**To:** Mechanical design
**Re:** Kick-off, bipedal robot legs

Our locomotion group needs the lower half of a humanoid robot: two legs, a pelvis and a waist. They will develop walking and running control on it before the arms and chest exist.

We are a robotics laboratory with a small machine shop and two fitters. We will build two a year. Our mill takes pieces up to 400 mm long, and there is no money for moulds or dies. Parts for one robot should cost no more than €80,000.

**What it must do**
- Thirteen driven axes: one at the waist, six in each leg.
- Carry a 14 kg payload above the waist, changeable in small steps. Loaded, the robot weighs at most 75 kg.
- Run at 3 m/s, climb 250 mm steps, and stand on one leg for 30 s.
- Hip travel: 100° forward, 25° back, 35° outward, 15° inward, and 40° of twist each way. Knee: 115°. Ankle: 40° toe up, 30° toe down, 25° to each side. Waist: 40° each way.

**What it must fit**
- Hip to sole 800 to 1,050 mm, like a person's leg.
- Under 1.45 m tall for our gantry, and under 550 mm wide when standing.
- Supply by tether from our bench: 67.2 V, 40 A continuous and 100 A for one second, with EtherCAT and a 24 V standby line.

**Where it works**
- Indoors, dry, 10 to 30 °C, always on a slack safety line. Falls and knocks will happen.
- No cable may hang loose on the legs, where it could snag.

**Design reasoning**

**What a run, a step and one leg ask**

I size everything at the 75 kg limit, or 736 N.

- **Step.** On a 250 mm step the knee bends about 91°, and the line from hip to ankle passes 298 mm from it. That asks 736 N × 0.298 m = 219 N m.
- **Run.** I assume 2.5 times body weight, 1,840 N, on a knee bent 40°. The arm is 143 mm, which gives 263 N m.
- **One leg.** Each leg weighs about 15 kg below the hip. The other 45 kg sits 150 mm inward of the standing hip, and the free leg 300 mm. The hip roll must hold 66 + 44 = 110 N m.
- **Swing.** With its knee bent 90°, a leg has about 2.4 kg m² about the hip. Reversing it at 100 rad/s² takes 240 N m.

**Keeping weight high in the leg**

A knee drive on the knee axis is simplest. Mine weighs about 3 kg and sits 136 mm higher, which takes 3 × (0.425² − 0.289²) = 0.29 kg m² off the swinging leg. The ankle drives, about 1.6 kg each, sit 87 and 212 mm below the knee for the same reason. Thigh and shin are 425 and 410 mm, and the ankle is 80 mm above the floor.

**Three axes through one hip**

Pitch comes first, then roll, then yaw, and the axes meet in one point. With yaw first, the heavy pitch drive would have to turn with every twist of the leg.

The pitch drives stand back to back on the pelvis ring. Outboard of the hip they would reach 150 + 61 + 54 = 265 mm from the middle. That is 530 mm across before any guard, against a limit of 550. The pitch axes fall outward by 15°.

The pitch torque reaches the leg through the roll joint, as a tilting moment. A rear arm on the hip yoke therefore holds a second bearing 92 mm behind the roll drive's main bearing.

**One gear set for nine joints**

I want about 20:1 with a hollow shaft. A single planetary stage with a 132-tooth ring would need a 7-tooth sun, which leaves no room for a bore. A strain-wave gear at 50:1 would multiply the rotor's inertia by (50/20)² = 6.25 at every footfall.

A compound planetary with two ring gears (132 and 120 teeth) and stepped planets (44 and 32) gives exactly 20:1. Its 44-tooth sun has a 16 mm bore. Two motors share this gear set; the ankle's drive, in the last row, has its own:

| Drive | Joints | Peak torque | Rated | Speed |
|---|---|---|---|---|
| Large, 170 mm | hip pitch, knee | 0.32 × 50 A × 20 = 320 N m | 110 | 570°/s |
| Drum, 121 mm | hip roll, hip yaw, waist | 0.2 × 45 A × 20 = 180 N m | 70 | 800°/s |
| Ankle, 131 mm | ankle cranks | 0.44 × 50 A × 8 = 176 N m | 30 | 1,140°/s |

These peaks leave out losses, and the rated torques are estimates, to be measured at 30 °C. Yaw and waist need less than 180 N m, but sharing the drum saves another design. That serves the cost aim, since the hobbing set-ups for the planets' two steps then each make 36 pieces a robot.

A 90 × 106 mm crossed-roller bearing carries each of the nine outputs. The ring teeth see an estimated 885 MPa at peak, so they are 42CrMo4, induction-hardened. Running brings 263 / 320 of that at every step, so their fatigue life has still to be worked out.

**A knee driven from above**

A belt would stretch under 320 N m, so a rigid parallelogram turns the knee 1:1. On 58 mm cranks the link carries 320 / 0.058 = 5.5 kN when square to them.

The shin's lever leads by 25°. The crank then works from 24° to 155° to the link's line, evenly about square. Toward the ends the link force would climb, so the controller allows full torque from 30° to 100° of knee and halves it toward the ends. At most the link then sees 160 / (0.058 × sin 24°) = 6.8 kN.

The thigh is two milled shells with the shin running between them. The inner cheek is 9 mm thick at the knee, and a screw 71 mm above the knee ties the shells together, which stiffens the fork against side loads.

**Two cranks for one ankle**

With one motor for pitch and one for roll, the second would ride near the foot. Instead, two calf drives pull rods to points 60 mm behind the ankle and 46 mm to each side. Moving together they pitch the foot; moving apart they roll it. Square to the rods they give 2 × 176 / 0.07 × 0.06 = 302 N m, against 1,840 N × 78 mm = 144 N m at the ball of the foot.

Here 8:1 is enough, from one stage: 1 + 126/18. The longer rod is 12 × 2.5 mm stainless tube. With a second moment of 900 mm⁴ over 320 mm it buckles at 16.7 kN, about four times its estimated peak load.

**What two a year allows**

- **Structure and housings:** 7075 aluminium, or 6061 for the payload's saddle and clamp, milled or turned from stock. Castings would need patterns.
- **Shin:** 494 mm long, over the mill's 400. It is shaped on a router, and a jig guides its bores through both cheeks. The brief names no router, so the laboratory must say whether it has one or buys the shin in.
- **Gears:** suns and planets are hobbed and case-hardened; ring gears are cut on a gear shaper, as each would need a broach of its own.
- **Covers, bumpers and feet:** nylon powder prints. Twelve moulds for a few dozen pieces a year would break the budget.
- **Pads and soles:** cut from foam and rubber sheet.
- **Bought:** bearings, frameless motors, rod ends, encoder magnets, fasteners and dumbbell plates.

The payload is a 400 mm bar clamped across the waist drum. A mast would raise the weight toward the gantry limit. Plates slide on and off in pairs, so in 4 and 6 kg steps; I have yet to ask if these are small enough.

**Power and signals inside the joints**

Each motor has its driver directly behind it. A hub board on the pelvis splits the supply through four 20 A fuses and turns EtherCAT into CAN.

A braid runs from driver to driver. It passes the hollow shafts of the hip pitch, hip yaw and waist drives, and the hollow outer knee stub. Liners that turn only with the outputs keep it off the fast suns.

**Assembly and service**

Each gear set is closed on the bench and goes into its housing from the front. Stator, rotor, rear plate and driver follow from behind. Ankle drives differ: rotor and cage go in together, so that no pressing force passes through a bearing's balls.

The shin takes its foot first and then its ankle drives, and the thigh closes round knee drive and shin. The finished leg hangs in its yoke, and the rear arm goes on last. A leg's pitch drive unbolts through holes in the hip ring. Covers come off with screws.

**Check against the brief**

- **Thirteen axes:** met.
- **Payload 14 kg:** met. The bar's 3.0 kg, the plates' 10 and the collars' 1.1 make 14.1 kg. The collars are 64 mm across for this, as 54 mm would leave it at 13.6 kg. At each end 72 mm of bar is free for lighter plates.
- **Mass 75 kg:** met on paper. My budget was 56 kg; the pieces add up to about 64 kg with the dumbbell.
- **250 mm step:** met for static torque, 219 of 320 N m.
- **3 m/s:** to be tested. The assumed load takes 263 of the knee's 320 N m, so losses, still to be measured, may take 17% at most. The hip roll falls short if the foot lands under the robot's middle: 2.5 × 110 = 275 N m against 180. The controller must therefore set each foot down at least 60 mm out from the middle, which leaves 1,840 N × 90 mm = 166 N m while the floor pushes straight up. That push rocks the body at every step, and the test must show that the robot stays up. The 166 N m also leaves only 8% for losses: if they are higher, the feet must land further out or the roll drive needs a stronger motor.
- **One leg for 30 s:** to be tested. 110 N m is above the hip roll's 70 rated; I expect about a minute before the thermistor cuts the current.
- **Hip travel:** met, with 122° forward, 32° back, 42° out, 22° in and 47° of twist between stops. The controller stays 1 to 2° inside. Inward, this takes one foot ahead of the other: with the feet side by side, the legs touch before 15°, and the locomotion group must say whether that will do. Extremes of several joints at once are to be tested.
- **Waist and knee travel:** met, 47° each way and 130°.
- **Ankle travel:** 50° toe up and 40° toe down, met. Roll is 30° each way, but narrows past 25° of pitch, so there the 25° is to be tested.
- **Hip to sole:** met, 915 mm.
- **Height:** met, 1,274 mm over the plates.
- **Width:** met, 485 mm over the thigh covers with the legs straight.
- **Supply:** 67.2 V, EtherCAT and the 24 V line met, all in the tether. One large drive at peak torque and full speed draws 47 A before losses, so two at most can do so at once. The 40 and 100 A are not shown: the controller holds each of four branches to 20 A on average and 50 A for a second, and must limit their sum too.
- **Loose cables:** met; the braid runs in shafts, covers and milled ways.
- **Falls and knocks:** to be tested, once a fall's load on the bumpers and bearings is worked out.
- **€80,000:** not costed; quotes must come in before release. The shared gear set, the prints and the lack of moulds and dies serve it.

Trade-offs, of which the first and last stay open:
- There are no brakes, so the robot sags onto its safety line when power goes. The line is slack, so up to 75 kg can come down on someone beside it. Before release each driver must short its motor's windings when its supply fails, and a loaded robot must be seen to sink slowly. This need is missed. A circuit that closes without supply and carries the windings' current has to be worked out, and with it the speed at which the legs then fold; the model has no such circuit. It can still topple, so nobody may come within reach of its fall unless the line is drawn tight.
- Encoders sit only on the rotors, so after a cold start each axis finds zero against its stop.
- There are no shaft seals, which suits only a dry room.
- Magnetic saturation will take something off the ankle's 176 N m. The run asks 144 / 302 × 176 = 84 N m of each crank, which is still to be measured on the motor.

design.py (build123d, millimetres) builds the pieces and their assembly, and ends with product, the parts list, where each made piece names the folder of its shop programs. Its other words: bodies: what moves as one, the first standing still; joins: how the copies of a body hold; joints: a tree, each at 0 in the pose drawn; stops: copies that meet at the end of a range; loops: pins that close a linkage; couples: gears, screws, belts and cables; order: each copy with the way it comes from, and how far; show: about six seconds of the product at work; yearly: how many are made in a year; spec: the ratings, loads, sizes and flows of such a product; drives: what moves each axis; tools: tool points with their payload; balances: it walks, flies, swims or balances; harnesses: wires and cables with their ends, holds and runs, cut to length. Part 1 of 5:

FILE: design.py
import math
from collections import defaultdict
from functools import cache

from build123d import *


# ---------------------------------------------------------------- skeleton and pose
LEFT, RIGHT = 1, -1
SIDES = {RIGHT: "right", LEFT: "left"}
PELVIS_HEIGHT = 940
HIP_SLOPE = 15  # the pitch axes fall outward
PITCH_FACE, YOKE_REACH = 75, 80  # along a pitch axis: to the output flange, and on to the hip's centre
ROLL_FACE, YAW_FACE, WAIST_FACE = 45, 92, 93
THIGH, SHIN, ANKLE_HEIGHT = 425, 410, 80
KNEE_LINK, KNEE_CRANK, LEVER_LEAD = 136, 58, 25
KNEE_FACE = 28  # the knee actuator's flange, outward of the leg's middle
CALF_UPPER, CALF_LOWER = 87, 212  # the ankle actuators, below the knee
ANKLE_CRANK, ROD_OUT, SHIN_HALF = 70, 42, 22
ANCHOR_BACK, ANCHOR_UP, ANCHOR_OUT = 60, 16, 46
ROD_LONG, ROD_SHORT = 320, 200
BAR_HEIGHT = 228
WAIST_POSE = 3
POSE = {RIGHT: {"hip pitch": 29, "hip roll": 0, "hip yaw": -7, "knee": 45, "ankle pitch": 18.8, "ankle roll": 0},
        LEFT: {"hip pitch": -13, "hip roll": 0, "hip yaw": 3, "knee": 9, "ankle pitch": -3.3, "ankle roll": 0}}
# From stop to stop, but for the ankle's
RANGE = {"waist": (-47, 47), "hip pitch": (-32, 122), "hip roll": (-22, 42), "hip yaw": (-47, 47),
         "knee": (-1, 130), "ankle pitch": (-50, 40), "ankle roll": (-30, 30)}

# ---------------------------------------------------------------- fits and fasteners
LEAD_IN = 0.4
PRESS, SLIP, BOND = 0.03, 0.04, 0.1  # on the diameter
DOWEL_TIGHT, DOWEL_FREE = -0.02, 0.02
BALL_SEAT = 0.015  # a ball bearing's outer ring in an N7 bore
SHIM_T = 0.3  # laminated, and peeled to 0.02 over the gap that is measured at each race of a crossed-roller bearing
BACKLASH, SPLINE_THIN, SPLINE_PLAY = 0.03, 0.06, 0.02  # off each tooth, off a tooth that is also a spline, and the play of that tooth in its gap
NEEDLE_PLAY = 0.02  # a G6 raceway round a needle cage on an m6 pin
PITCH = {3: 0.5, 4: 0.7, 5: 0.8, 6: 1, 8: 1.25}
CLEAR = {3: 3.4, 4: 4.5, 5: 5.5, 6: 6.6, 8: 9}
CAP_HEAD = {3: 5.5, 4: 7, 5: 8.5, 6: 10, 8: 13}
COUNTERBORE = {3: 6.5, 4: 8.25, 5: 9.5, 6: 11, 8: 14}
BUTTON_HEAD = {3: 5.7, 5: 9.5, 8: 14}
HEX_KEY = {3: 2.5, 4: 3, 5: 4, 6: 5, 8: 6}


def polar(radius, angle, centre=(0, 0)):
    return (centre[0] + radius * math.cos(math.radians(angle)), centre[1] + radius * math.sin(math.radians(angle)))


def circle_of(d, count, start=0, centre=(0, 0)):
    return [polar(d / 2, start + k * 360 / count, centre) for k in range(count)]


def both(x, y):
    return [(x, y), (-x, y)]


def four(x, y):
    return both(x, y) + both(x, -y)


# ---------------------------------------------------------------- 20:1 compound planetary (3K) reducer
# Actuator pieces: z = 0 is the output face, and the motor lies toward -z. Sections are (diameter, z, chamfer).
MODULE = 0.6
SUN_TEETH, WHEEL_TEETH, PINION_TEETH, FIXED_TEETH, OUTPUT_TEETH = 44, 44, 32, 132, 120
CARRIER_RATIO = 1 / (1 - FIXED_TEETH * PINION_TEETH / (WHEEL_TEETH * OUTPUT_TEETH))
RATIO = CARRIER_RATIO * (1 + FIXED_TEETH / SUN_TEETH)
PLANETS = circle_of(MODULE * (SUN_TEETH + WHEEL_TEETH), 4)
CARRIER_D, POST_BORE = 68, 44
POST_SCREWS, POST_DOWELS = circle_of(51, 4, 45), circle_of(62, 4, 45)
OUTPUT_BOLTS, OUTPUT_DOWEL, DOWEL_SOCKET = circle_of(82, 8, 22.5), [(-41, 0)], 4.5
FLANGE_SCREWS = circle_of(82, 2, 90)
RING_HOLES = circle_of(94.5, 20)
RING_DOWELS, RING_WINDOWS = RING_HOLES[::5], [p for k, p in enumerate(RING_HOLES) if k % 5]
RIM_SCREWS, RIM_DOWELS = circle_of(113, 8, 22.5), circle_of(113, 2)
PILOT_D, PILOT_H = 40, 2
FLANGE_D, FLANGE_WEB, RETAINER_BORE, RETAINER_D = 95, 2.5, 98, 120
LUG_D, LUG_ANGLE, Z_LUG = 106.4, 12, -0.7  # two lugs on the flange run in windows of the retainer's collar: the joint's stops
MAIN_BORE, MAIN_D, MAIN_W = 90, 106, 8  # full-complement crossed-roller bearing CRBS 908 V
SHAFT_D, SHAFT_BEARING_D, SHAFT_BEARING_W = 20, 27, 4  # ball bearing 6704
SHAFT_BORE, SEAT_D, SEAT_FLAT, HUB_PRESS = 16, 23, 10.3, 0.06
LINER_D, LINER_BORE = 15, 12
END_PLAY = 0.1
PIN_D, NEEDLE_D, NEEDLE_ROWS = 8, 11, (13, 10)
PLANET_BORE = NEEDLE_D + NEEDLE_PLAY
THRUST_LOBE, THRUST_T = 14, 0.5
CARRIER_WASHER = (SHAFT_D + 0.2, 30, 1.5)  # bore, outside, thickness
PLANET_GAP, CARRIER_GAP = THRUST_T + END_PLAY, CARRIER_WASHER[2] + END_PLAY
Z_NOSE, Z_RETAINER, Z_FRONT, Z_RING, Z_WEB, Z_WEB_BACK = -2.7, -4, -7, -9, -30, -36
Z_MAIN = Z_FRONT - SHIM_T - MAIN_W
Z_CARRIER, Z_DISC, Z_STEP, Z_WHEEL, Z_TAIL, Z_CARRIER_BACK = -7.5, -11, -23.5, -24, -35, -39.5
Z_PINION, Z_HUB = Z_DISC - PLANET_GAP, Z_TAIL - PLANET_GAP
Z_PLATE = {"large": -44, "drum": -64, "ankle": -35.5}  # the rear plate's inner face
Z_BACK = {"large": -47, "drum": -67, "ankle": -38}  # its outer face
Z_BOARD = {"large": -54, "drum": -74, "ankle": -41}
MAGNET_GAP, MAGNET_D, MAGNET_T = 0.5, 30, 4
LARGE_CUP, SMALL_CUP, SUN_BEARING_D = 26, 16, 13  # outside of the HK20 and HK12 needle cups, and of ball bearing 686
LARGE_CUP_SEAT, SMALL_CUP_SEAT, ROTOR_SEAT, SUN_SEAT = LARGE_CUP - 2 * PRESS, SMALL_CUP - PRESS, SHAFT_BEARING_D - BALL_SEAT, SUN_BEARING_D - BALL_SEAT


def tip(count):
    return MODULE * (count + 2)


def inner_tip(count):
    return MODULE * (count - 2)


FLANGE = [(LINER_D, PILOT_H, LEAD_IN), (PILOT_D - SLIP, PILOT_H, LEAD_IN), (PILOT_D - SLIP, 0), (FLANGE_D, 0, LEAD_IN), (FLANGE_D, Z_LUG), (LUG_D, Z_LUG), (LUG_D, Z_RETAINER + 0.2),
          (FLANGE_D, Z_RETAINER + 0.2), (FLANGE_D, Z_FRONT, LEAD_IN), (MAIN_BORE - SLIP, Z_FRONT), (MAIN_BORE - SLIP, Z_RING, 0.3), (71, Z_RING), (71, Z_FRONT),
          (ROTOR_SEAT, Z_FRONT, LEAD_IN), (ROTOR_SEAT, Z_NOSE), (24.5, Z_NOSE), (24.5, Z_NOSE + 0.5), (LINER_D, Z_NOSE + 0.5)]
RETAINER = [(RETAINER_BORE, Z_LUG), (LUG_D, Z_LUG), (LUG_D, Z_RETAINER), (RETAINER_D, Z_RETAINER, LEAD_IN), (RETAINER_D, Z_FRONT), (RETAINER_BORE, Z_FRONT)]
OUTPUT_RING = [(inner_tip(OUTPUT_TEETH), Z_RING), (MAIN_BORE, Z_RING, LEAD_IN), (MAIN_BORE, Z_MAIN), (93, Z_MAIN), (93, Z_MAIN - 2), (88.5, Z_MAIN - 2), (88.5, Z_STEP, LEAD_IN), (inner_tip(OUTPUT_TEETH), Z_STEP)]
FIXED_RING = [(102, Z_MAIN), (MAIN_D - SLIP, Z_MAIN), (MAIN_D - SLIP, Z_WEB, LEAD_IN), (86.5, Z_WEB), (86.5, Z_TAIL, LEAD_IN), (inner_tip(FIXED_TEETH), Z_TAIL), (inner_tip(FIXED_TEETH), Z_WHEEL), (102, Z_WHEEL)]
# The wheel slides on the pinion's topped teeth, up to their step, and is bonded there. A flat and a blind gap let it go on one way only.
SPLINE_D, SPLINE_BORE, SPLINE_FLAT, TIMING_MARK = 19.4, 18.4, 9.1, [(10.8, 0)]
PLANET_PINION = [(PLANET_BORE, Z_PINION, LEAD_IN), (tip(PINION_TEETH), Z_PINION), (tip(PINION_TEETH), Z_WHEEL), (SPLINE_D, Z_WHEEL), (SPLINE_D, Z_TAIL, LEAD_IN), (PLANET_BORE, Z_TAIL, LEAD_IN)]
PLANET_WHEEL = [(SPLINE_BORE, Z_WHEEL), (tip(WHEEL_TEETH), Z_WHEEL), (tip(WHEEL_TEETH), Z_TAIL), (SPLINE_BORE, Z_TAIL)]
CARRIER = [(LARGE_CUP_SEAT, Z_FRONT - CARRIER_GAP, LEAD_IN), (31, Z_FRONT - CARRIER_GAP), (31, Z_CARRIER), (CARRIER_D, Z_CARRIER, LEAD_IN), (CARRIER_D, Z_HUB), (POST_BORE, Z_HUB),
           (POST_BORE, Z_STEP + CARRIER_GAP), (LARGE_CUP_SEAT, Z_STEP + CARRIER_GAP)]
CARRIER_PLATE = [(36, Z_HUB), (CARRIER_D, Z_HUB), (CARRIER_D, Z_CARRIER_BACK, LEAD_IN), (36, Z_CARRIER_BACK, LEAD_IN)]


def sun_section(size):
    end, seat = Z_BOARD[size] + MAGNET_GAP, SEAT_D + HUB_PRESS
    return [(SHAFT_BORE, Z_NOSE, LEAD_IN), (SHAFT_D, Z_NOSE, LEAD_IN), (SHAFT_D, Z_STEP), (24.5, Z_STEP), (24.5, Z_WHEEL), (tip(SUN_TEETH), Z_WHEEL), (tip(SUN_TEETH), Z_HUB), (seat, Z_HUB),
            (seat, Z_PLATE[size], LEAD_IN), (SHAFT_D, Z_PLATE[size]), (SHAFT_D, end, LEAD_IN), (SHAFT_BORE, end, LEAD_IN)]


def liner_section(size):
    end = Z_BOARD[size] + MAGNET_GAP
    return [(LINER_BORE, PILOT_H + 1.5, 1.5), (20, PILOT_H + 1.5), (20, PILOT_H), (LINER_D + PRESS, PILOT_H), (LINER_D + PRESS, -2.5), (LINER_D - 0.2, -3), (LINER_D - 0.2, end, 0.3), (LINER_BORE, end, 0.8)]


# ---------------------------------------------------------------- large actuator: hip pitch and knee
LARGE_D, LARGE_BORE, LARGE_RIBS, LARGE_PILOT = 170, 154, 12, 151
Z_LARGE_END, Z_LARGE_RIM = -41, -44
LARGE_HOLES, LARGE_VENTS = circle_of(162, LARGE_RIBS), circle_of(132, 4)
LARGE_BOLTS, LARGE_SCREWS = [p for k, p in enumerate(LARGE_HOLES) if k % 3], LARGE_HOLES[::3]
SLEEVE_SEATS, SLEEVE, SLEEVE_SUNK = [p for p in LARGE_BOLTS if abs(p[1]) > abs(p[0])], (4.2, 6, 10), 4  # dowel sleeves round the bolts take the torque into the pelvis
COVER_POSTS = circle_of(138, 4, 45)
# Motors: stator outside, stator bore, rotor bore, the stack's two ends, slots, end turns
MOTOR = {"large": (LARGE_BORE, 127, 117, -17, -35, 36, 4), "drum": (104, 76, 64, -41, -59, 24, 4), "ankle": (112, 92, 84, -17, -32, 36, 3)}
AIR_GAP = 0.5
LARGE_HOUSING = [(MAIN_D, Z_FRONT, LEAD_IN), (LARGE_D, Z_FRONT), (LARGE_D, Z_LARGE_END), (LARGE_BORE, Z_LARGE_END, LEAD_IN), (LARGE_BORE, -17), (152, -17), (152, -10),
                 (119, -10), (119, -16), (110.5, -16), (110.5, Z_WEB_BACK), (87, Z_WEB_BACK), (87, Z_WEB), (MAIN_D, Z_WEB)]
LARGE_HUB = [(SHAFT_D, Z_HUB), (32, Z_HUB), (32, -40.2), (113, -40.2), (113, -17), (117 - BOND, -17, LEAD_IN), (117 - BOND, -35), (120, -35), (120, -42.7, 3), (32, -42.7), (32, -43.4), (SHAFT_D, -43.4)]
LARGE_PLATE = [(ROTOR_SEAT, Z_PLATE["large"], LEAD_IN), (145, Z_PLATE["large"]), (145, Z_LARGE_END), (151, Z_LARGE_END), (151, -38.5), (LARGE_BORE - 3 * SLIP, -38.5, LEAD_IN),
               (LARGE_BORE - 3 * SLIP, Z_LARGE_END), (LARGE_D, Z_LARGE_END), (LARGE_D, Z_LARGE_RIM, LEAD_IN), (LARGE_PILOT - 3 * SLIP, Z_LARGE_RIM), (LARGE_PILOT - 3 * SLIP, Z_BACK["large"], LEAD_IN),
               (88, Z_BACK["large"]), (88, Z_BOARD["large"]), (24.5, Z_BOARD["large"]), (24.5, -48), (ROTOR_SEAT, -48)]

# ---------------------------------------------------------------- drum actuator: waist, hip roll and hip yaw
DRUM_D, Z_DRUM_END, DRUM_RIBS, SPIGOT_H = 121, -87, 16, 3
DRUM = [(MAIN_D, Z_FRONT, LEAD_IN), (DRUM_D, Z_FRONT), (DRUM_D, Z_DRUM_END), (MAIN_D, Z_DRUM_END, LEAD_IN), (MAIN_D, Z_PLATE["drum"]), (104, Z_PLATE["drum"]), (104, -41), (102, -41), (102, Z_WEB_BACK),
        (87, Z_WEB_BACK), (87, Z_WEB), (MAIN_D, Z_WEB)]
DRUM_GRUBS = [Rot(Z=angle) * Pos(DRUM_D / 2, 0, -69) * Rot(Y=90) for angle in (225, 315)]  # set screws lock the rear plate
DRUM_HUB = [(SHAFT_D, Z_HUB), (30, Z_HUB), (30, -41), (64 - BOND, -41, LEAD_IN), (64 - BOND, -59), (67, -59), (67, -61), (58, -61), (58, -45), (SHAFT_D, -45)]
DRUM_PLATE = [(ROTOR_SEAT, -64, LEAD_IN), (MAIN_D + 2 * PRESS, -64, LEAD_IN), (MAIN_D + 2 * PRESS, -72), (MAIN_D - 0.4, -73), (MAIN_D - 0.4, Z_DRUM_END + SPIGOT_H), (102, Z_DRUM_END + SPIGOT_H),
              (102, Z_BOARD["drum"]), (24.5, Z_BOARD["drum"]), (24.5, -68), (ROTOR_SEAT, -68)]
LID_T, LID_ROOM_D, LID_FLOOR, LID_SINK = 11, 98, 3, 4.5  # the pieces that close a drum
Z_LID = Z_DRUM_END - LID_T

# ---------------------------------------------------------------- 8:1 ankle actuator
ANKLE_SUN_TEETH, ANKLE_PLANET_TEETH, ANKLE_RING_TEETH = 18, 54, 126
ANKLE_RATIO = 1 + ANKLE_RING_TEETH / ANKLE_SUN_TEETH
ANKLE_PLANETS = circle_of(MODULE * (ANKLE_SUN_TEETH + ANKLE_PLANET_TEETH), 3)
ANKLE_POSTS, ANKLE_POST_D = circle_of(55, 3, 60), 14
THRUST_PLATES = {"Thrust plate": (36, 43, PLANETS), "Ankle thrust plate": (28, 38, ANKLE_PLANETS)}  # bore, ring, lobes
PLANET_WINDOWS, PLANET_WINDOW_D = circle_of(21, 6), 5
CRANK_BOLTS, CRANK_DOWEL = circle_of(26, 6, 30), [(-19, 0)]
ANKLE_FLANGE_SCREWS, ANKLE_RING_SCREWS = circle_of(72, 12, 15), circle_of(103, 8, 37.5)
CALF_SCREWS = circle_of(123, 6, 10) + circle_of(123, 6, -10)
CAP_SCREWS = [p for k, p in enumerate(circle_of(123, 8, 22.5)) if k != 1]
STOP_PIN_ANGLE = 60  # the crank's heel meets this pin 40 degrees above level, before the rod can touch the crank
STOP_PIN = [polar(52.5, STOP_PIN_ANGLE)]
ANKLE_FLANGE_D, ANKLE_BODY_D, ANKLE_RING_D, CRANK_PILOT = 131, 116, 110.5, 14
ANKLE_BORE, ANKLE_BEARING_D = 80, 96  # full-complement crossed-roller bearing CRBS 808 V
Z_ANKLE_FACE, Z_ANKLE_LIP, Z_ANKLE_RING, Z_ANKLE_DISC, Z_ANKLE_CAGE, Z_ANKLE_BACK, Z_ANKLE_END = -1, -4, -11, -13, -27.4, -32, -40.5
Z_ANKLE_SHIM, Z_ANKLE_SEAT = Z_ANKLE_RING + MAIN_W + SHIM_T, Z_ANKLE_CAGE - SHAFT_BEARING_W
ANKLE_HOUSING = [(91, Z_ANKLE_FACE, LEAD_IN), (ANKLE_FLANGE_D, Z_ANKLE_FACE), (ANKLE_FLANGE_D, Z_ANKLE_LIP), (ANKLE_BODY_D - 4 * SLIP, Z_ANKLE_LIP), (ANKLE_BODY_D - 4 * SLIP, Z_ANKLE_END, LEAD_IN),
                 (113, Z_ANKLE_END, LEAD_IN), (113, Z_PLATE["ankle"]), (112, Z_PLATE["ankle"]), (112, -17), (ANKLE_RING_D, -17), (ANKLE_RING_D, Z_ANKLE_RING),
                 (ANKLE_BEARING_D, Z_ANKLE_RING, LEAD_IN), (ANKLE_BEARING_D, Z_ANKLE_SHIM), (91, Z_ANKLE_SHIM)]
ANKLE_RING = [(91, Z_ANKLE_RING), (ANKLE_RING_D - SLIP / 2, Z_ANKLE_RING, LEAD_IN), (ANKLE_RING_D - SLIP / 2, -13.5), (90, -13.5), (90, -15.5), (81.5, -15.5), (81.5, -27, LEAD_IN),
              (inner_tip(ANKLE_RING_TEETH), -27), (inner_tip(ANKLE_RING_TEETH), -13.5), (86, -13.5), (86, -11.5), (91, -11.5)]
ANKLE_FLANGE = [(0, PILOT_H), (CRANK_PILOT - SLIP, PILOT_H, LEAD_IN), (CRANK_PILOT - SLIP, 0), (90, 0, LEAD_IN), (90, Z_ANKLE_SHIM), (ANKLE_BORE - SLIP, Z_ANKLE_SHIM),
                (ANKLE_BORE - SLIP, Z_ANKLE_LIP, 0.3), (0, Z_ANKLE_LIP)]
ANKLE_CARRIER = [(10.5, Z_ANKLE_LIP), (ANKLE_BORE, Z_ANKLE_LIP, LEAD_IN), (ANKLE_BORE, Z_ANKLE_RING), (85, Z_ANKLE_RING), (85, Z_ANKLE_DISC, LEAD_IN), (SUN_SEAT, Z_ANKLE_DISC, LEAD_IN), (SUN_SEAT, -8), (10.5, -8)]
ANKLE_CAGE = [(38, Z_ANKLE_DISC), (70, Z_ANKLE_DISC), (70, Z_ANKLE_BACK, LEAD_IN), (24.5, Z_ANKLE_BACK), (24.5, Z_ANKLE_SEAT), (ROTOR_SEAT, Z_ANKLE_SEAT), (ROTOR_SEAT, Z_ANKLE_CAGE, LEAD_IN), (38, Z_ANKLE_CAGE)]
ANKLE_PLANET = [(PLANET_BORE, Z_ANKLE_DISC - PLANET_GAP, 0.2), (tip(ANKLE_PLANET_TEETH), Z_ANKLE_DISC - PLANET_GAP), (tip(ANKLE_PLANET_TEETH), Z_ANKLE_CAGE + PLANET_GAP), (PLANET_BORE, Z_ANKLE_CAGE + PLANET_GAP, 0.2)]
ANKLE_SUN = [(0, -8), (6, -8, LEAD_IN), (6, Z_ANKLE_DISC), (7.5, Z_ANKLE_DISC), (7.5, -13.5), (tip(ANKLE_SUN_TEETH), -13.5), (tip(ANKLE_SUN_TEETH), Z_ANKLE_END, LEAD_IN), (0, Z_ANKLE_END)]
ANKLE_HUB = [(10, Z_ANKLE_CAGE), (SHAFT_D, Z_ANKLE_CAGE, LEAD_IN), (SHAFT_D, Z_ANKLE_SEAT), (22, Z_ANKLE_SEAT), (22, -32.6), (80, -32.6), (80, -28), (84 - BOND, -28, LEAD_IN), (84 - BOND, -32), (87, -32),
             (87, -34.8), (SEAT_D, -34.8), (SEAT_D, Z_ANKLE_END + MAGNET_T), (SHAFT_D, Z_ANKLE_END + MAGNET_T), (SHAFT_D, Z_ANKLE_END, LEAD_IN), (10, Z_ANKLE_END)]
ANKLE_PLATE = [(34, Z_PLATE["ankle"]), (113 + 2 * PRESS, Z_PLATE["ankle"], 0.3), (113 + 2 * PRESS, Z_BACK["ankle"]), (88, Z_BACK["ankle"]), (88, Z_BOARD["ankle"]), (34, Z_BOARD["ankle"])]
SHIMS = {"Main outer shim": (101, MAIN_D - 0.4), "Main inner shim": (MAIN_BORE + 0.4, FLANGE_D), "Ankle outer shim": (91, ANKLE_BEARING_D - 0.4), "Ankle inner shim": (ANKLE_BORE + 0.4, 85)}
CRANK_HUB_R, CRANK_HUB_T, CRANK_TIP_R, CRANK_TIP_T, CRANK_SEAT, CRANK_HEEL = 26, 15, 10, 11.4, 8, 55
ROD_D, ROD_WALL, ROD_START, ROD_TAPPED = 12, 2.5, 26, 20
RELIEF_ANGLE, RELIEF_OFF = 24, ROD_D / 2 + 1  # the least angle between a crank and its rod, and the room beside the rod's axis
ROD_END_M, ROD_END_L, ROD_END_THREAD, NUT_T, WASHER_T = 8, 42, 25, 4, 1.6
# Rod ends: the ball's diameter and width, the head's diameter and width. The one at the foot tilts 34 degrees.
ROD_ENDS = {"Crank rod end": (15.9, 12, 24, 9), "Foot rod end": (20, 22, 28, 8)}
CRANK_BALL_W, FOOT_BALL_W = (width for _, width, *_ in ROD_ENDS.values())
BALL_Z = ROD_OUT - SHIN_HALF + Z_ANKLE_FACE

# ---------------------------------------------------------------- boards
BOARD_T = 1.6
DRIVER_D, DRIVER_BORE, DRIVER_FLAT, DRIVER_FLAT_ANGLE = 88, 14, 38, 135
DRIVER_SCREWS = [polar(39, angle) for angle in (42, 180, -42)]
HEAT_SINK, GAP_PAD_T, GAP_PAD_FITTED = (0, 18, -38, -18), 1, 0.8  # the rear plate's pedestal under the bridge
LEAD_WINDOW = {"large": (-59, -29), "drum": (-32, -30), "ankle": (-38, -31)}  # the phase leads pass the rear plate here
CABLE_WAY, CLIP_REACH, BUS_D = 12, 8, 6.4
CLIPS = {"Cable clip": (BUS_D, CLIP_REACH, 8, 3), "Tether clip": (19.2, 18, 14, 5)}  # bore, from the cable to the screw, width, screw
PLATE_CLIPS, TETHER_SCREW = [(22, -64), (-22, 64)], [(18, 8.5)]
HUB_W, HUB_L, HUB_ANGLE, HUB_SEAT, HUB_POST_H = 72, 68, 27, 91, 4
HUB_SCREWS, HUB_PAD_HALF = four(27, 25), 29
BUS_SOCKETS = {"J1": (25, -11, 0), "J2": (-25, 11, 180)}
CAN_SOCKETS, BULLET_L, BULLET_PITCH = {"J4": (15, -4, 0), "J5": (-15, 4, 180)}, 10, 6
PHASE_PADS, PHASE_PITCH = (-14, 27), 7.5
# The hub's branches: power socket, signal socket, x, CAN line
HUB_OUTLETS = {"left pitch": ("J3", "J13", -18, 2), "left leg": ("J4", "J14", -6, 1), "right leg": ("J5", "J15", 6, 3), "right pitch": ("J6", "J16", 18, 2)}
HUB_OUTLET_Y = -7

# ---------------------------------------------------------------- pelvis and torso
PELVIS_R, PELVIS_BORE_R, PELVIS_DROP = 85, 73, 8
PELVIS_SEAT, PILOT_SUNK = PITCH_FACE + Z_LARGE_RIM, Z_LARGE_RIM - Z_BACK["large"] + 0.5
NECK_D, NECK_FOOT, CEILING_LOW, CEILING_HIGH, VAULT_HALF = 98, 68, 50, 80, 27
IMU_SIZE, IMU_AT = (20, 24, 9), (0, -26)
IMU_SCREWS = [(0, -24), (0, -33)]
HIP_RING_R = 90
GUARD_SCREWS = (202, 245)  # degrees round the pelvis, from the front over the top
SADDLE_HALF, SADDLE_W = 44, 64
CLAMP_SCREWS = four(24, 33)
BAR_D, BAR_L, BAR_BORE, BAR_STOP, PLATE_W, CORE_D = 35, 400, 12, 68, 22, 104
BAR, BAR_HOLE_DEPTH = [(0, BAR_L / 2), (BAR_D, BAR_L / 2, 3), (BAR_D, -BAR_L / 2, 3), (0, -BAR_L / 2)], 15
WEIGHT_D, COLLAR_W = (182, 152), 16
COLLAR = [(BAR_D + 0.2, COLLAR_W, LEAD_IN), (64, COLLAR_W, 2), (64, 0, 1), (BAR_D + 0.2, 0, LEAD_IN)]  # their size brings the dumbbell to 14 kg

# ---------------------------------------------------------------- hip
YOKE_R, YOKE_T, ARM_T = 49, 12, 10
ROLL_BACK = ROLL_FACE + Z_DRUM_END
ARM_FACE = ROLL_FACE + Z_LID - 2
ARM_SCREWS, ARM_DOWELS = both(25, YOKE_T / 2) + both(35, YOKE_T / 2), both(15, YOKE_T / 2)
ARM_CLIP = [(CLIP_REACH, 44)]
GUARD_ROWS = [(0, 0), (10, 1), (19, 6), (25, 16)]  # height, inset
GUARD_OUTLINE, GUARD_POSTS = [(32, 23, 22), (14, YOKE_REACH + 3, 44), (-6, 23, 22)], [(28, 34), (18, 98)]
FRONT_COVER_SCREWS = both(30, 24)
TRUNNION_D, TRUNNION_BEARING_D, TRUNNION_W = 25, 37, 7
BASE_D, BASE_T, BASE_HALF, BASE_TOP = 112, 10.2, 35, 63
LEG_SCREWS, LEG_T = both(27, 73), 6  # countersunk, so that the plates can't slip
BUMPER_R, BUMPER_REACH, BUMPER_DROP = 10, 64, 71.4
BUMPER_SCREWS, BUMPER_SEAT = (-24.5, 6), 14
FENDER_SCREWS, FENDER_T = both(10, 71), 14

# ---------------------------------------------------------------- thigh: x forward, y up, z outward, about the knee actuator
# Outlines run counter-clockwise round circles (x, y, radius); a negative radius is a hollow.
THIGH_R, THIGH_WALL, KNEE_R = 90, 5, 30
THIGH_TOP = THIGH - KNEE_LINK - YAW_FACE + Z_LID
KNEE_AT = (0, -KNEE_LINK)
THIGH_OUTLINE = [(*KNEE_AT, KNEE_R), (0, 0, THIGH_R), (79.5, 92, -30), (46, THIGH_TOP - 3, 3), (-46, THIGH_TOP - 3, 3), (-79.5, 92, -30), (0, 0, THIGH_R)]
THIGH_OUT, THIGH_IN, THIGH_ROOM = KNEE_FACE - Z_FRONT, 33, 29
CALF_NEST = 32  # the folded calf comes this near the actuator's axis
FOLDED_CALF = polar(CALF_UPPER, -90 - RANGE["knee"][1], KNEE_AT)
NEST_ANGLE, SCOOP_HEIGHT = math.degrees(math.atan2(FOLDED_CALF[1], FOLDED_CALF[0])) % 360, 15
TENON, TENON_SEAT, TENON_FLOOR = (84, 20, 24), 18, 5
TENON_BOLTS = both(32, THIGH_TOP - 11) + [(0, THIGH_TOP - 11)]
THIGH_SCREWS = [polar(81, 45), polar(81, 135)]
THIGH_DOWELS = [polar(81, -14), (-46, 79)]
THIGH_SLOTS = (36, 50, 64)
KNEE_CHEEK, KNEE_CHEEK_TOP = 24, -54  # the inner thigh's floor is as thick as its knee bearing up to here
THIGH_POST, THIGH_POST_D, THIGH_POST_SEAT = [(6.5, -65)], 10, 27  # a screw through the scoop's end ties the halves together above the knee
COVER_WELLS, COVER_SCREWS = both(27, THIGH_TOP - 7), both(30, -96)
PAD_T = 8
VENTS = [(x, y) for y in range(-35, 36, 7) for x in range(-32 + 8 * (y % 2), 33, 16) if math.hypot(abs(x) + 4, y) < 43]
KNEE_BOLTS = OUTPUT_BOLTS[:1] + OUTPUT_BOLTS[2:]
PAD_OUTLINE = [(14, -160, 12), (0, 0, 85), (73, 88, -26), (41, THIGH_TOP - 7, 6), (-41, THIGH_TOP - 7, 6), (-73, 88, -26), (-13, 7, 72), (-70, -82, -33), (-12, -150, 22)]
# Outer cover: height, radius round the actuator, the tail's circle (y, radius), the shoulders' circles (x, y, radius)
COVER_ROWS = [(THIGH_OUT, 91, -136, 35, 40, 86, 12), (48, 91, -131, 33, 40, 86, 12), (62, 91, -102, 35, 40, 86, 12), (76, 89, -62, 43, 38, 85, 13), (87, 80, -34, 51, 33, 80, 15), (93, 63, -18, 49, 24, 62, 17)]
COVER_WALL = 2
LINK_T, LINK_EYE_R, LINK_PIN = 14, 13, 12
FORK_HALF, FORK_OUT = LINK_T / 2 + 0.2, 15
CHEEK_SCREWS, CHEEK_T = [(-15, -3), (20, -7)], 7
CHEEK_OUTLINE = [(KNEE_CRANK, 0, LINK_EYE_R), (0, -1, 12), (*CHEEK_SCREWS[0], 8), (*CHEEK_SCREWS[1], 11)]
Z_CRANK_PIN, CRANK_PIN_L = 5.5, 55  # the crank's own pin, which runs in the inner thigh
KNEE_SHAFT, KNEE_BOSS = 20, 23.05
THRUST_WASHER = (KNEE_SHAFT + 0.3, 36, 1)  # bore, outside, thickness
SHOULDER, KNEE_STOP, BUFFER_T = 24, (27, 39), 2  # the shin's shoulders land on padded ribs of the thigh
KNEE_STOP_AT = Pos(KNEE_AT) * Rot(Z=-RANGE["knee"][0])

# ---------------------------------------------------------------- shin: x forward, y up, z outward, about the knee
CALF_R, ANKLE_R = 68, 18
CALF_SEAT = SHIN_HALF + Z_ANKLE_LIP - Z_ANKLE_FACE
LEVER_AT = polar(KNEE_CRANK, 90 - LEVER_LEAD)
SHIN_FRONT = (-367, -150, 440)
SHIN_OUTLINE = [(0, -SHIN, ANKLE_R), SHIN_FRONT, (*LEVER_AT, LINK_EYE_R), (0, -CALF_UPPER, CALF_R), (0, -CALF_LOWER, CALF_R), (-80, -318, -61)]
CALF_WINDOW, KNEE_WINDOW = (49, -(CALF_UPPER + CALF_LOWER) / 2), (29, -15)
CALF_SLOTS = (-72, -87, -102, -197, -212, -227)
GUARD_T, GUARD_HALF = 30, SHIN_HALF
TIE_BORE, TIE_W, TIE_LOW, TIE_WALL, TIE_LEAN = 5.5, 3.6, -338, 7.2, 13
TIE_HOLES = [polar(step, 90 + TIE_LEAN, (50, -32)) for step in (0, 11)]
FORK_HOLES = [(-12, -360), (24, -360)]
GRIP_AT, GRIP_T = 61, 6  # a rubber grip in the cable way under the cap's rim
CAP_R, CAP_H, CAP_WALL = 65.5, 6.5, 1.5
CAP_POSTS = [polar(49.5, angle) for angle in (-15, 105, 200)]
CROSS_HALF, JOURNAL, BLOCK_AT, BLOCK_T = 12, 12, 24, 12
STUB_FLANGE_D, STUB_SEAT, STUB_TURN, HEAD_SUNK = 40, SHIN_HALF - 3, 15, 0.2  # the knee stubs' flanges lie flush in the shin's sides
STUB_SCREWS = circle_of(31, 4, STUB_TURN)
KNEE_STUB = [(13, THIGH_IN, 1.5), (KNEE_SHAFT, THIGH_IN, LEAD_IN), (KNEE_SHAFT, SHIN_HALF), (STUB_FLANGE_D - 0.5, SHIN_HALF), (STUB_FLANGE_D - 0.5, STUB_SEAT), (KNEE_SHAFT, STUB_SEAT),
             (KNEE_SHAFT, FORK_HALF + 0.3, LEAD_IN), (13, FORK_HALF + 0.3, 1.5)]
SHIN_BORES = [(STUB_SEAT, (0, 0), KNEE_SHAFT - PRESS), (SHIN_HALF, (0, -SHIN), SMALL_CUP_SEAT), (FORK_OUT, LEVER_AT, LINK_PIN + DOWEL_TIGHT)]  # face, centre, diameter
ANKLE_PIN = [(0, SHIN_HALF + 0.2), (JOURNAL, SHIN_HALF + 0.2, LEAD_IN), (JOURNAL, -SHIN_HALF - 0.2, LEAD_IN), (0, -SHIN_HALF - 0.2)]
PIN_CAP = [(CLEAR[5], 2), (26, 2, 0.8), (26, 0), (CLEAR[5], 0)]
CROSS_WASHER = (JOURNAL + 0.3, 21, 1.5)
CROSS_SHOULDER = BLOCK_AT - CROSS_WASHER[2] - END_PLAY
CROSS_END = [(JOURNAL, BLOCK_AT + BLOCK_T, LEAD_IN), (JOURNAL, CROSS_SHOULDER), (20, CROSS_SHOULDER), (20, 16), (29, 11)]
CROSS = [(0, BLOCK_AT + BLOCK_T), *CROSS_END, *[(d, -z, *c) for d, z, *c in CROSS_END[::-1]], (0, -BLOCK_AT - BLOCK_T)]

# ---------------------------------------------------------------- foot: x forward, z up, about the ankle
FOOT_PLATE_TOP, FOOT_PLATE_T, SOLE_T = -28, 14, 4
FOOT_PLATE, FOOT_TOP = (-71, 52, -28, 28, 8), -37  # the plate lies in a pocket of the foot
FOOT_SEAT, SOLE_TOP = FOOT_PLATE_TOP - FOOT_PLATE_T, SOLE_T - ANKLE_HEIGHT
SOLE_HALF, SOLE_CORNER, SOLE_TOE, BLOCK_SUNK = 33, 13, 44, 1
HEEL, BALL_OF_FOOT, TOE, TOE_RISE, TOE_BEND_R = -116, 78, 148, 17, 40
FOOT_SCREWS = [(x, y) for x in (-42, 44) for y in (-21, 21)]
BLOCK_SCREWS = four(BLOCK_AT + BLOCK_T / 2, 5.5)
ANCHOR_D, ANCHOR_HALF, ANCHOR_END = 14, 18, ANCHOR_OUT - FOOT_BALL_W / 2
ANCHOR_BAR = [(0, ANCHOR_END), (13, ANCHOR_END), (ANCHOR_D + PRESS, ANCHOR_END - 8), (ANCHOR_D + PRESS, ANCHOR_HALF + 2), (17, ANCHOR_HALF + 2), (17, ANCHOR_HALF), (ANCHOR_D + PRESS, ANCHOR_HALF),
              (ANCHOR_D + PRESS, 8 - ANCHOR_END), (13, -ANCHOR_END), (0, -ANCHOR_END)]
PIN_THREAD, ANCHOR_THREAD = (5, 8), (8, 15)


def rod_section(length):
    end, bore = length - ROD_START, ROD_D - 2 * ROD_WALL
    return [(ROD_END_M, end), (ROD_D, end), (ROD_D, ROD_START), (ROD_END_M, ROD_START), (ROD_END_M, ROD_START + ROD_TAPPED), (bore, ROD_START + ROD_TAPPED),
            (bore, end - ROD_TAPPED), (ROD_END_M, end - ROD_TAPPED)]


# ================================================================ sketches and features
CUT = Mode.SUBTRACT
DOWN = (Align.CENTER, Align.CENTER, Align.MAX)


def chamfered(section):
    """The corners (radius, z) of a section, with its chamfers."""
    points, out = [Vector(d / 2, z) for d, z, *_ in section], []
    for k, (_, _, *size) in enumerate(section):
        here = points[k]
        out += [here + (other - here).normalized() * size[0] for other in (points[k - 1], points[(k + 1) % len(points)])] if size else [here]
    return [(p.X, p.Y) for p in out]


def polygon(points, radius=0):
    with BuildSketch() as sketch:
        with BuildLine():
            Polyline(*points, close=True)
        make_face()
        if radius:
            fillet(sketch.vertices(), radius)
    return sketch.sketch


def half_section(section):
    return Plane.XZ * polygon(chamfered(section))


def outline(circles, grow=0):
    """Arcs round the circles, joined by their common tangents."""
    circles = [(Vector(x, y), r + grow) for x, y, r in circles]
    pairs = list(zip(circles, circles[1:] + circles[:1]))
    normals = [math.degrees(math.atan2((b - a).Y, (b - a).X) - math.acos((ra - rb) / (b - a).length)) for (a, ra), (b, rb) in pairs]
    with BuildSketch() as sketch:
        with BuildLine():
            for k, ((a, ra), (b, rb)) in enumerate(pairs):
                sweep_angle = (normals[k] - normals[k - 1]) % 360 - 360 * (ra < 0)
                ThreePointArc(*[a + Vector(polar(ra, normals[k - 1] + sweep_angle * t)) for t in (0, 0.5, 1)])
                Line(a + Vector(polar(ra, normals[k])), b + Vector(polar(rb, normals[k])))
        make_face()
    return sketch.sketch


def discs(d, points=((0, 0),), bore=0):
    with BuildSketch() as sketch:
        with Locations(*points):
            Circle(d / 2)
            if bore:
                Circle(bore / 2, mode=CUT)
    return sketch.sketch


def box(x0, x1, y0, y1, radius=0):
    return polygon([(x0, y0), (x1, y0), (x1, y1), (x0, y1)], radius)


def slot(a, b, width):
    return outline([(*a, width / 2), (*b, width / 2)])


def sharp_corners(sketch):
    def sharp(vertex):
        a, b = [e.tangent_at(t) for e in sketch.edges() for t in (0, 1) if (e.position_at(t) - Vector(vertex)).length < 1e-4]
        return abs(a.dot(b)) < 0.999
    return [v for v in sketch.vertices() if sharp(v)]


def flutes(d, count, depth, length, radius=5.5):
    """The grooves between a housing's ribs."""
    with BuildSketch() as sketch:
        with PolarLocations(d / 2 - depth + radius, count, 180 / count):
            SlotCenterToCenter(length, 2 * radius, rotation=90)
    return sketch.sketch


def sectors(bore, d, angle, middle, radius=0):
    """Two opposite sectors of a ring."""
    with BuildSketch() as sketch:
        with PolarLocations(0, 2, middle):
            add(polygon([polar(1, -angle / 2), polar(d, -angle / 2), (d, 0), polar(d, angle / 2), polar(1, angle / 2)]))
        add(discs(d, bore=bore), mode=Mode.INTERSECT)
        if radius:
            fillet(sharp_corners(sketch), radius)
    return sketch.sketch


def flanks(count, inner=False, thin=BACKLASH):
    """Three points on each involute flank (20 degrees); of an inner gear, the flanks of its gaps."""
    pitch_r, angle = MODULE * count / 2, math.radians(20)
    radii = (pitch_r - 1.1 * MODULE, pitch_r, pitch_r + 1.25 * MODULE) if inner else (pitch_r - 1.25 * MODULE, pitch_r, pitch_r + 1.1 * MODULE)
    thick = math.pi * MODULE / 2 + (thin if inner else -thin)

    def half(r):
        roll = math.acos(min(pitch_r * math.cos(angle) / r, 1))
        return math.degrees(thick / (2 * pitch_r) + math.tan(angle) - angle - math.tan(roll) + roll)
    return [[polar(r, k * 360 / count + side * half(r)) for r in radii[::-side]] for k in range(count) for side in (-1, 1)]


def spline_flanks(count, blind=0):
    """A close spline on a gear's teeth, without its first gaps. The teeth carry the torque, and retaining compound fills their play."""
    return flanks(count, True, SPLINE_PLAY - SPLINE_THIN)[2 * blind:]


def toothed(sides):
    with BuildSketch() as sketch:
        with BuildLine():
            add([Edge.make_three_point_arc(*a) for a in sides] + [Edge.make_line(a[-1], b[0]) for a, b in zip(sides, sides[1:] + sides[:1])])
        make_face()
    return sketch.sketch


def tooth_gaps(count, thin=BACKLASH):
    """What the hob takes from a blank."""
    with BuildSketch() as sketch:
        Circle(MODULE * (count / 2 + 2))
        add(toothed(flanks(count, thin=thin)), mode=CUT)
    return sketch.sketch


def pad(sketch, start, end, mode=Mode.ADD, plane=Plane.XY):
    """Extrudes a sketch between two heights above a plane."""
    extrude(plane.offset(min(start, end)) * sketch, abs(end - start), dir=plane.z_dir, mode=mode)


def above(z, plane=Plane.XY):
    """A face that looks along the plane's normal; its holes and screws go in against it."""
    return lambda points: [plane.location * Pos(x, y, z) for x, y in points]


def below(z, plane=Plane.XY):
    return lambda points: [plane.location * Pos(x, y, z) * Rot(X=180) for x, y in points]


def holes(places, d, depth, lead_in=0):
    with Locations(*places):
        Cylinder(d / 2, depth, align=DOWN, mode=CUT)
        if lead_in:
            Cone(d / 2 - 0.1, d / 2 + lead_in, lead_in + 0.1, align=DOWN, mode=CUT)


def tapped(places, m, depth, blind=True):
    holes(places, m, depth)
    if blind:
        holes(places, m - PITCH[m], depth + 2 * PITCH[m])


def counterbored(places, m, depth, sink):
    holes(places, CLEAR[m], depth)
    holes(places, COUNTERBORE[m], sink)


def countersunk(places, m, depth):
    holes(places, CLEAR[m], depth, lead_in=(2.24 * m - CLEAR[m]) / 2)


def mirrored(part, plane=Plane.XY):
    with BuildPart() as other:
        add(part)
        mirror(about=plane, mode=Mode.REPLACE)
    return other.part


def turned(section):
    with BuildPart() as piece:
        revolve(half_section(section), Axis.Z)
    return piece.part


# ================================================================ the 3K reducer
def make_output_flange():
    """Centred, like the output ring, in the bore of the main bearing."""
    with BuildPart() as flange:
        revolve(half_section(FLANGE), Axis.Z)
        pad(sectors(FLANGE_D + 0.6, RETAINER_D, 180 - LUG_ANGLE, 0, 1.6), 0, Z_RETAINER, CUT)
        pad(discs(70, bore=33), Z_FRONT, -FLANGE_WEB, CUT)
        holes(above(0)(OUTPUT_BOLTS), CLEAR[5], -Z_RING)
        holes(above(0)(OUTPUT_DOWEL), 4 + DOWEL_FREE, -Z_RING)
        counterbored(above(0)(FLANGE_SCREWS), 3, -Z_RING, 3.5)
    return flange.part


def stop_collar(axis, middle=0):
    """What stands between the windows in which the flange's lugs travel."""
    low, high = RANGE[axis]
    pad(sectors(RETAINER_BORE, LUG_D, 180 - LUG_ANGLE - (high - low), middle), Z_RETAINER, Z_LUG)


def retainer(axis):
    with BuildPart() as ring:
        revolve(half_section([(RETAINER_BORE, Z_RETAINER), *RETAINER[3:]]), Axis.Z)
        stop_collar(axis)
        holes(above(Z_RETAINER)(RIM_SCREWS), CLEAR[3], Z_RETAINER - Z_FRONT)
        holes(above(Z_RETAINER)(RIM_DOWELS), 4 + DOWEL_FREE, Z_RETAINER - Z_FRONT)
    return ring.part


def make_retainer():
    return retainer("hip pitch")


def make_drum_retainer():
    return retainer("waist")


def make_output_ring():
    with BuildPart() as ring:
        revolve(half_section(OUTPUT_RING), Axis.Z)
        tapped(above(Z_RING)(OUTPUT_BOLTS), 5, 10)
        tapped(above(Z_RING)(FLANGE_SCREWS), 3, 6)
        holes(above(Z_RING)(OUTPUT_DOWEL), 4 + DOWEL_TIGHT, 5)
        pad(toothed(flanks(OUTPUT_TEETH, inner=True)), Z_RING, Z_STEP, CUT)
    return ring.part


def make_fixed_ring():
    with BuildPart() as ring:
        revolve(half_section(FIXED_RING), Axis.Z)
        holes(above(Z_WHEEL)(RING_DOWELS), 6 + DOWEL_FREE, Z_WHEEL - Z_WEB)
        holes(above(Z_WHEEL)(RING_WINDOWS), 7, Z_WHEEL - Z_WEB)
        pad(toothed(flanks(FIXED_TEETH, inner=True)), Z_WHEEL, Z_TAIL, CUT)
    return ring.part


def make_planet_pinion():
    with BuildPart() as pinion:
        revolve(half_section(PLANET_PINION), Axis.Z)
        pad(box(SPLINE_FLAT, SPLINE_D, -8, 8), Z_WHEEL, Z_TAIL, CUT)
        pad(tooth_gaps(PINION_TEETH, SPLINE_THIN), Z_PINION, Z_TAIL, CUT)
    return pinion.part


def make_planet_wheel():
    """The marks of the four planets all point the same way as they go into the carrier."""
    with BuildPart() as wheel:
        revolve(half_section(PLANET_WHEEL), Axis.Z)
        holes(below(Z_TAIL)(TIMING_MARK), 1.5, 0.5)
        pad(tooth_gaps(WHEEL_TEETH), Z_WHEEL, Z_TAIL, CUT)
        pad(toothed(spline_flanks(PINION_TEETH, blind=1)), Z_WHEEL, Z_TAIL, CUT)
    return wheel.part


def make_carrier():
    """Its posts fill the room between the planets, and are dowelled to the plate."""
    with BuildPart() as carrier:
        revolve(half_section(CARRIER), Axis.Z)
        pad(discs(POST_BORE, bore=30), Z_DISC, Z_HUB, CUT)
        pad(discs(tip(PINION_TEETH) + 2, PLANETS), Z_DISC, Z_HUB, CUT)
        pad(discs(tip(WHEEL_TEETH) + 1, PLANETS), Z_STEP, Z_HUB, CUT)
        tapped(below(Z_HUB)(POST_SCREWS), 3, 8)
        holes(below(Z_HUB)(POST_DOWELS), 3 + DOWEL_TIGHT, 6.5)
        holes(above(Z_CARRIER)(PLANETS), PIN_D + DOWEL_TIGHT, 4)
    return carrier.part


def thrust_outline(bore, d, pins):
    with BuildSketch() as flat:
        Circle(d / 2)
        with Locations(*pins):
            Circle(THRUST_LOBE / 2)
            Circle((PIN_D + 0.2) / 2, mode=CUT)
        Circle(bore / 2, mode=CUT)
    return flat.sketch


def make_thrust_plate(*sizes):
    """Hard strip between the planets' ends and the aluminium carrier; the pins keep it from turning."""
    flat = thrust_outline(*sizes)
    with BuildPart() as plate:
        pad(flat, 0, THRUST_T)
    return plate.part


def make_carrier_plate():
    with BuildPart() as plate:
        revolve(half_section(CARRIER_PLATE), Axis.Z)
        holes(below(Z_CARRIER_BACK)(PLANETS), PIN_D + DOWEL_FREE, 4)
        holes(below(Z_CARRIER_BACK)(POST_DOWELS), 3 + DOWEL_FREE, 4)
        countersunk(below(Z_CARRIER_BACK)(POST_SCREWS), 3, 4)
    return plate.part


def sun(size):
    with BuildPart() as shaft:
        revolve(half_section(sun_section(size)), Axis.Z)
        pad(box(SEAT_FLAT, SEAT_D, -8, 8), Z_HUB, Z_PLATE[size], CUT)
        pad(tooth_gaps(SUN_TEETH), Z_WHEEL, Z_HUB, CUT)
    return shaft.part


def make_large_sun():
    return sun("large")


def make_drum_sun():
    return sun("drum")


def make_large_liner():
    return turned(liner_section("large"))


def make_drum_liner():
    return turned(liner_section("drum"))


def make_main_outer_shim():
    return make_ring(*SHIMS["Main outer shim"], SHIM_T)


def make_main_inner_shim():
    return make_ring(*SHIMS["Main inner shim"], SHIM_T)


def make_ankle_outer_shim():
    return make_ring(*SHIMS["Ankle outer shim"], SHIM_T)


def make_ankle_inner_shim():
    return make_ring(*SHIMS["Ankle inner shim"], SHIM_T)

# ================================================================ housings, rotor hubs and rear plates
def flatted_bore():
    with BuildSketch() as bore:
        Circle(SEAT_D / 2)
        add(box(SEAT_FLAT, SEAT_D, -8, 8), mode=CUT)
    return bore.sketch


def rear_plate(size, section, room_d):
    """Carries the driver on three posts, and takes the heat of its bridge by a pedestal; the hollow actuators' holds the rotor's rear bearing."""
    floor, board = Z_BACK[size], Z_BOARD[size]
    x0, x1, y0, y1 = HEAT_SINK
    revolve(half_section(section), Axis.Z)
    with BuildSketch(mode=Mode.PRIVATE) as room:
        Circle(room_d / 2)
        if size != "ankle":
            add(outline([(0, 0, 17), (x0 + 3, y0 + 3, 3), (x1 - 3, y0 + 3, 3), (x1 - 3, y1 - 3, 3)]), mode=CUT)
    pad(room.sketch, floor, board, CUT)
    pad(discs(room_d), floor - 2, board, CUT)
    pad(box(*HEAT_SINK, 3), floor, board + GAP_PAD_FITTED)
    pad(discs(7, DRIVER_SCREWS), floor, board)
    tapped(below(board)(DRIVER_SCREWS), 3, 5.5)
    holes(below(floor)([LEAD_WINDOW[size]]), 10.5, Z_PLATE[size] - floor)


def make_large_housing():
    with BuildPart() as housing:
        revolve(half_section(LARGE_HOUSING), Axis.Z)
        pad(flutes(LARGE_D, LARGE_RIBS, 6, 20), Z_FRONT - 4, Z_LARGE_END, CUT)
        holes(above(Z_FRONT)(LARGE_BOLTS), CLEAR[4], Z_FRONT - Z_LARGE_END)
        holes(below(Z_LARGE_END)(SLEEVE_SEATS), SLEEVE[1] + DOWEL_FREE, SLEEVE_SUNK + 0.5)
        tapped(above(Z_FRONT)(RIM_SCREWS), 3, 6)
        holes([Rot(Z=turn) * p for turn in (-45, 0, 45) for p in above(Z_FRONT)(RIM_DOWELS)], 4 + DOWEL_TIGHT, 5)  # for the left hip, the knees and the right hip
        tapped(above(Z_FRONT)(LARGE_SCREWS) + below(Z_LARGE_END)(LARGE_SCREWS), 3, 7)
        holes(above(Z_WEB)(RING_DOWELS), 6 + DOWEL_TIGHT, Z_WEB - Z_WEB_BACK)
    return housing.part


def make_large_rotor_hub():
    with BuildPart() as hub:
        revolve(half_section(LARGE_HUB), Axis.Z)
        pad(flatted_bore(), Z_HUB, Z_PLATE["large"], CUT)
        holes(below(Z_PLATE["large"])(circle_of(74, 6)), 28, 6)
    return hub.part


def make_large_rear_plate():
    back, thick = Z_BACK["large"], Z_PLATE["large"] - Z_BACK["large"]
    with BuildPart() as plate:
        rear_plate("large", LARGE_PLATE, 90)
        for x, y in LARGE_BOLTS:
            pad(slot((1.006 * x, 1.006 * y), (1.1 * x, 1.1 * y), 8.4), Z_LARGE_END, Z_LARGE_RIM, CUT)
        countersunk(below(Z_LARGE_RIM)(LARGE_SCREWS), 3, thick)
        holes(below(back)(LARGE_VENTS), 6.6, thick)
        tapped(below(back)(PLATE_CLIPS + COVER_POSTS), 3, thick, blind=False)
    return plate.part


def make_drum():
    with BuildPart() as drum:
        revolve(half_section(DRUM), Axis.Z)
        pad(flutes(DRUM_D, DRUM_RIBS, 3.5, 4), Z_FRONT, Z_DRUM_END, CUT)
        tapped(above(Z_FRONT)(RIM_SCREWS), 3, 7)
        holes(above(Z_FRONT)(RIM_DOWELS), 4 + DOWEL_TIGHT, 5)
        tapped(below(Z_DRUM_END)(RIM_SCREWS), 4, 11)
        tapped(DRUM_GRUBS, 4, 8, blind=False)
        holes(above(Z_WEB)(RING_DOWELS), 6 + DOWEL_TIGHT, Z_WEB - Z_WEB_BACK)
    return drum.part


def make_drum_rotor_hub():
    with BuildPart() as hub:
        revolve(half_section(DRUM_HUB), Axis.Z)
        pad(flatted_bore(), Z_HUB, Z_PLATE["drum"], CUT)
        holes(below(Z_PLATE["drum"])(circle_of(44, 6)), 11, 24)
    return hub.part


def make_drum_rear_plate():
    with BuildPart() as plate:
        rear_plate("drum", DRUM_PLATE, 102)
    return plate.part


def drum_lid(floor=LID_FLOOR):
    """The spigot, room and screw holes of each piece that closes a drum."""
    revolve(half_section([(0, Z_DRUM_END + SPIGOT_H), (MAIN_D - 2 * SLIP, Z_DRUM_END + SPIGOT_H, LEAD_IN), (MAIN_D - 2 * SLIP, Z_DRUM_END), (0, Z_DRUM_END)]), Axis.Z)
    pad(discs(LID_ROOM_D), Z_DRUM_END + SPIGOT_H, Z_LID + floor, CUT)
    holes(below(Z_LID)(RIM_SCREWS), CLEAR[4], LID_T)
    for x, y in RIM_SCREWS:
        pad(slot((x, y), (1.1 * x, 1.1 * y), 10.4), Z_LID, Z_LID + LID_SINK, CUT)


# ================================================================ the ankle actuator
def make_ankle_housing():
    with BuildPart() as housing:
        revolve(half_section(ANKLE_HOUSING), Axis.Z)
        tapped(below(Z_ANKLE_RING)(ANKLE_RING_SCREWS), 3, 6.5)
        countersunk(above(Z_ANKLE_FACE)(CALF_SCREWS), 3, Z_ANKLE_FACE - Z_ANKLE_LIP)
        holes(above(Z_ANKLE_FACE)(STOP_PIN), 5 + DOWEL_TIGHT, Z_ANKLE_FACE - Z_ANKLE_RING)
    return housing.part
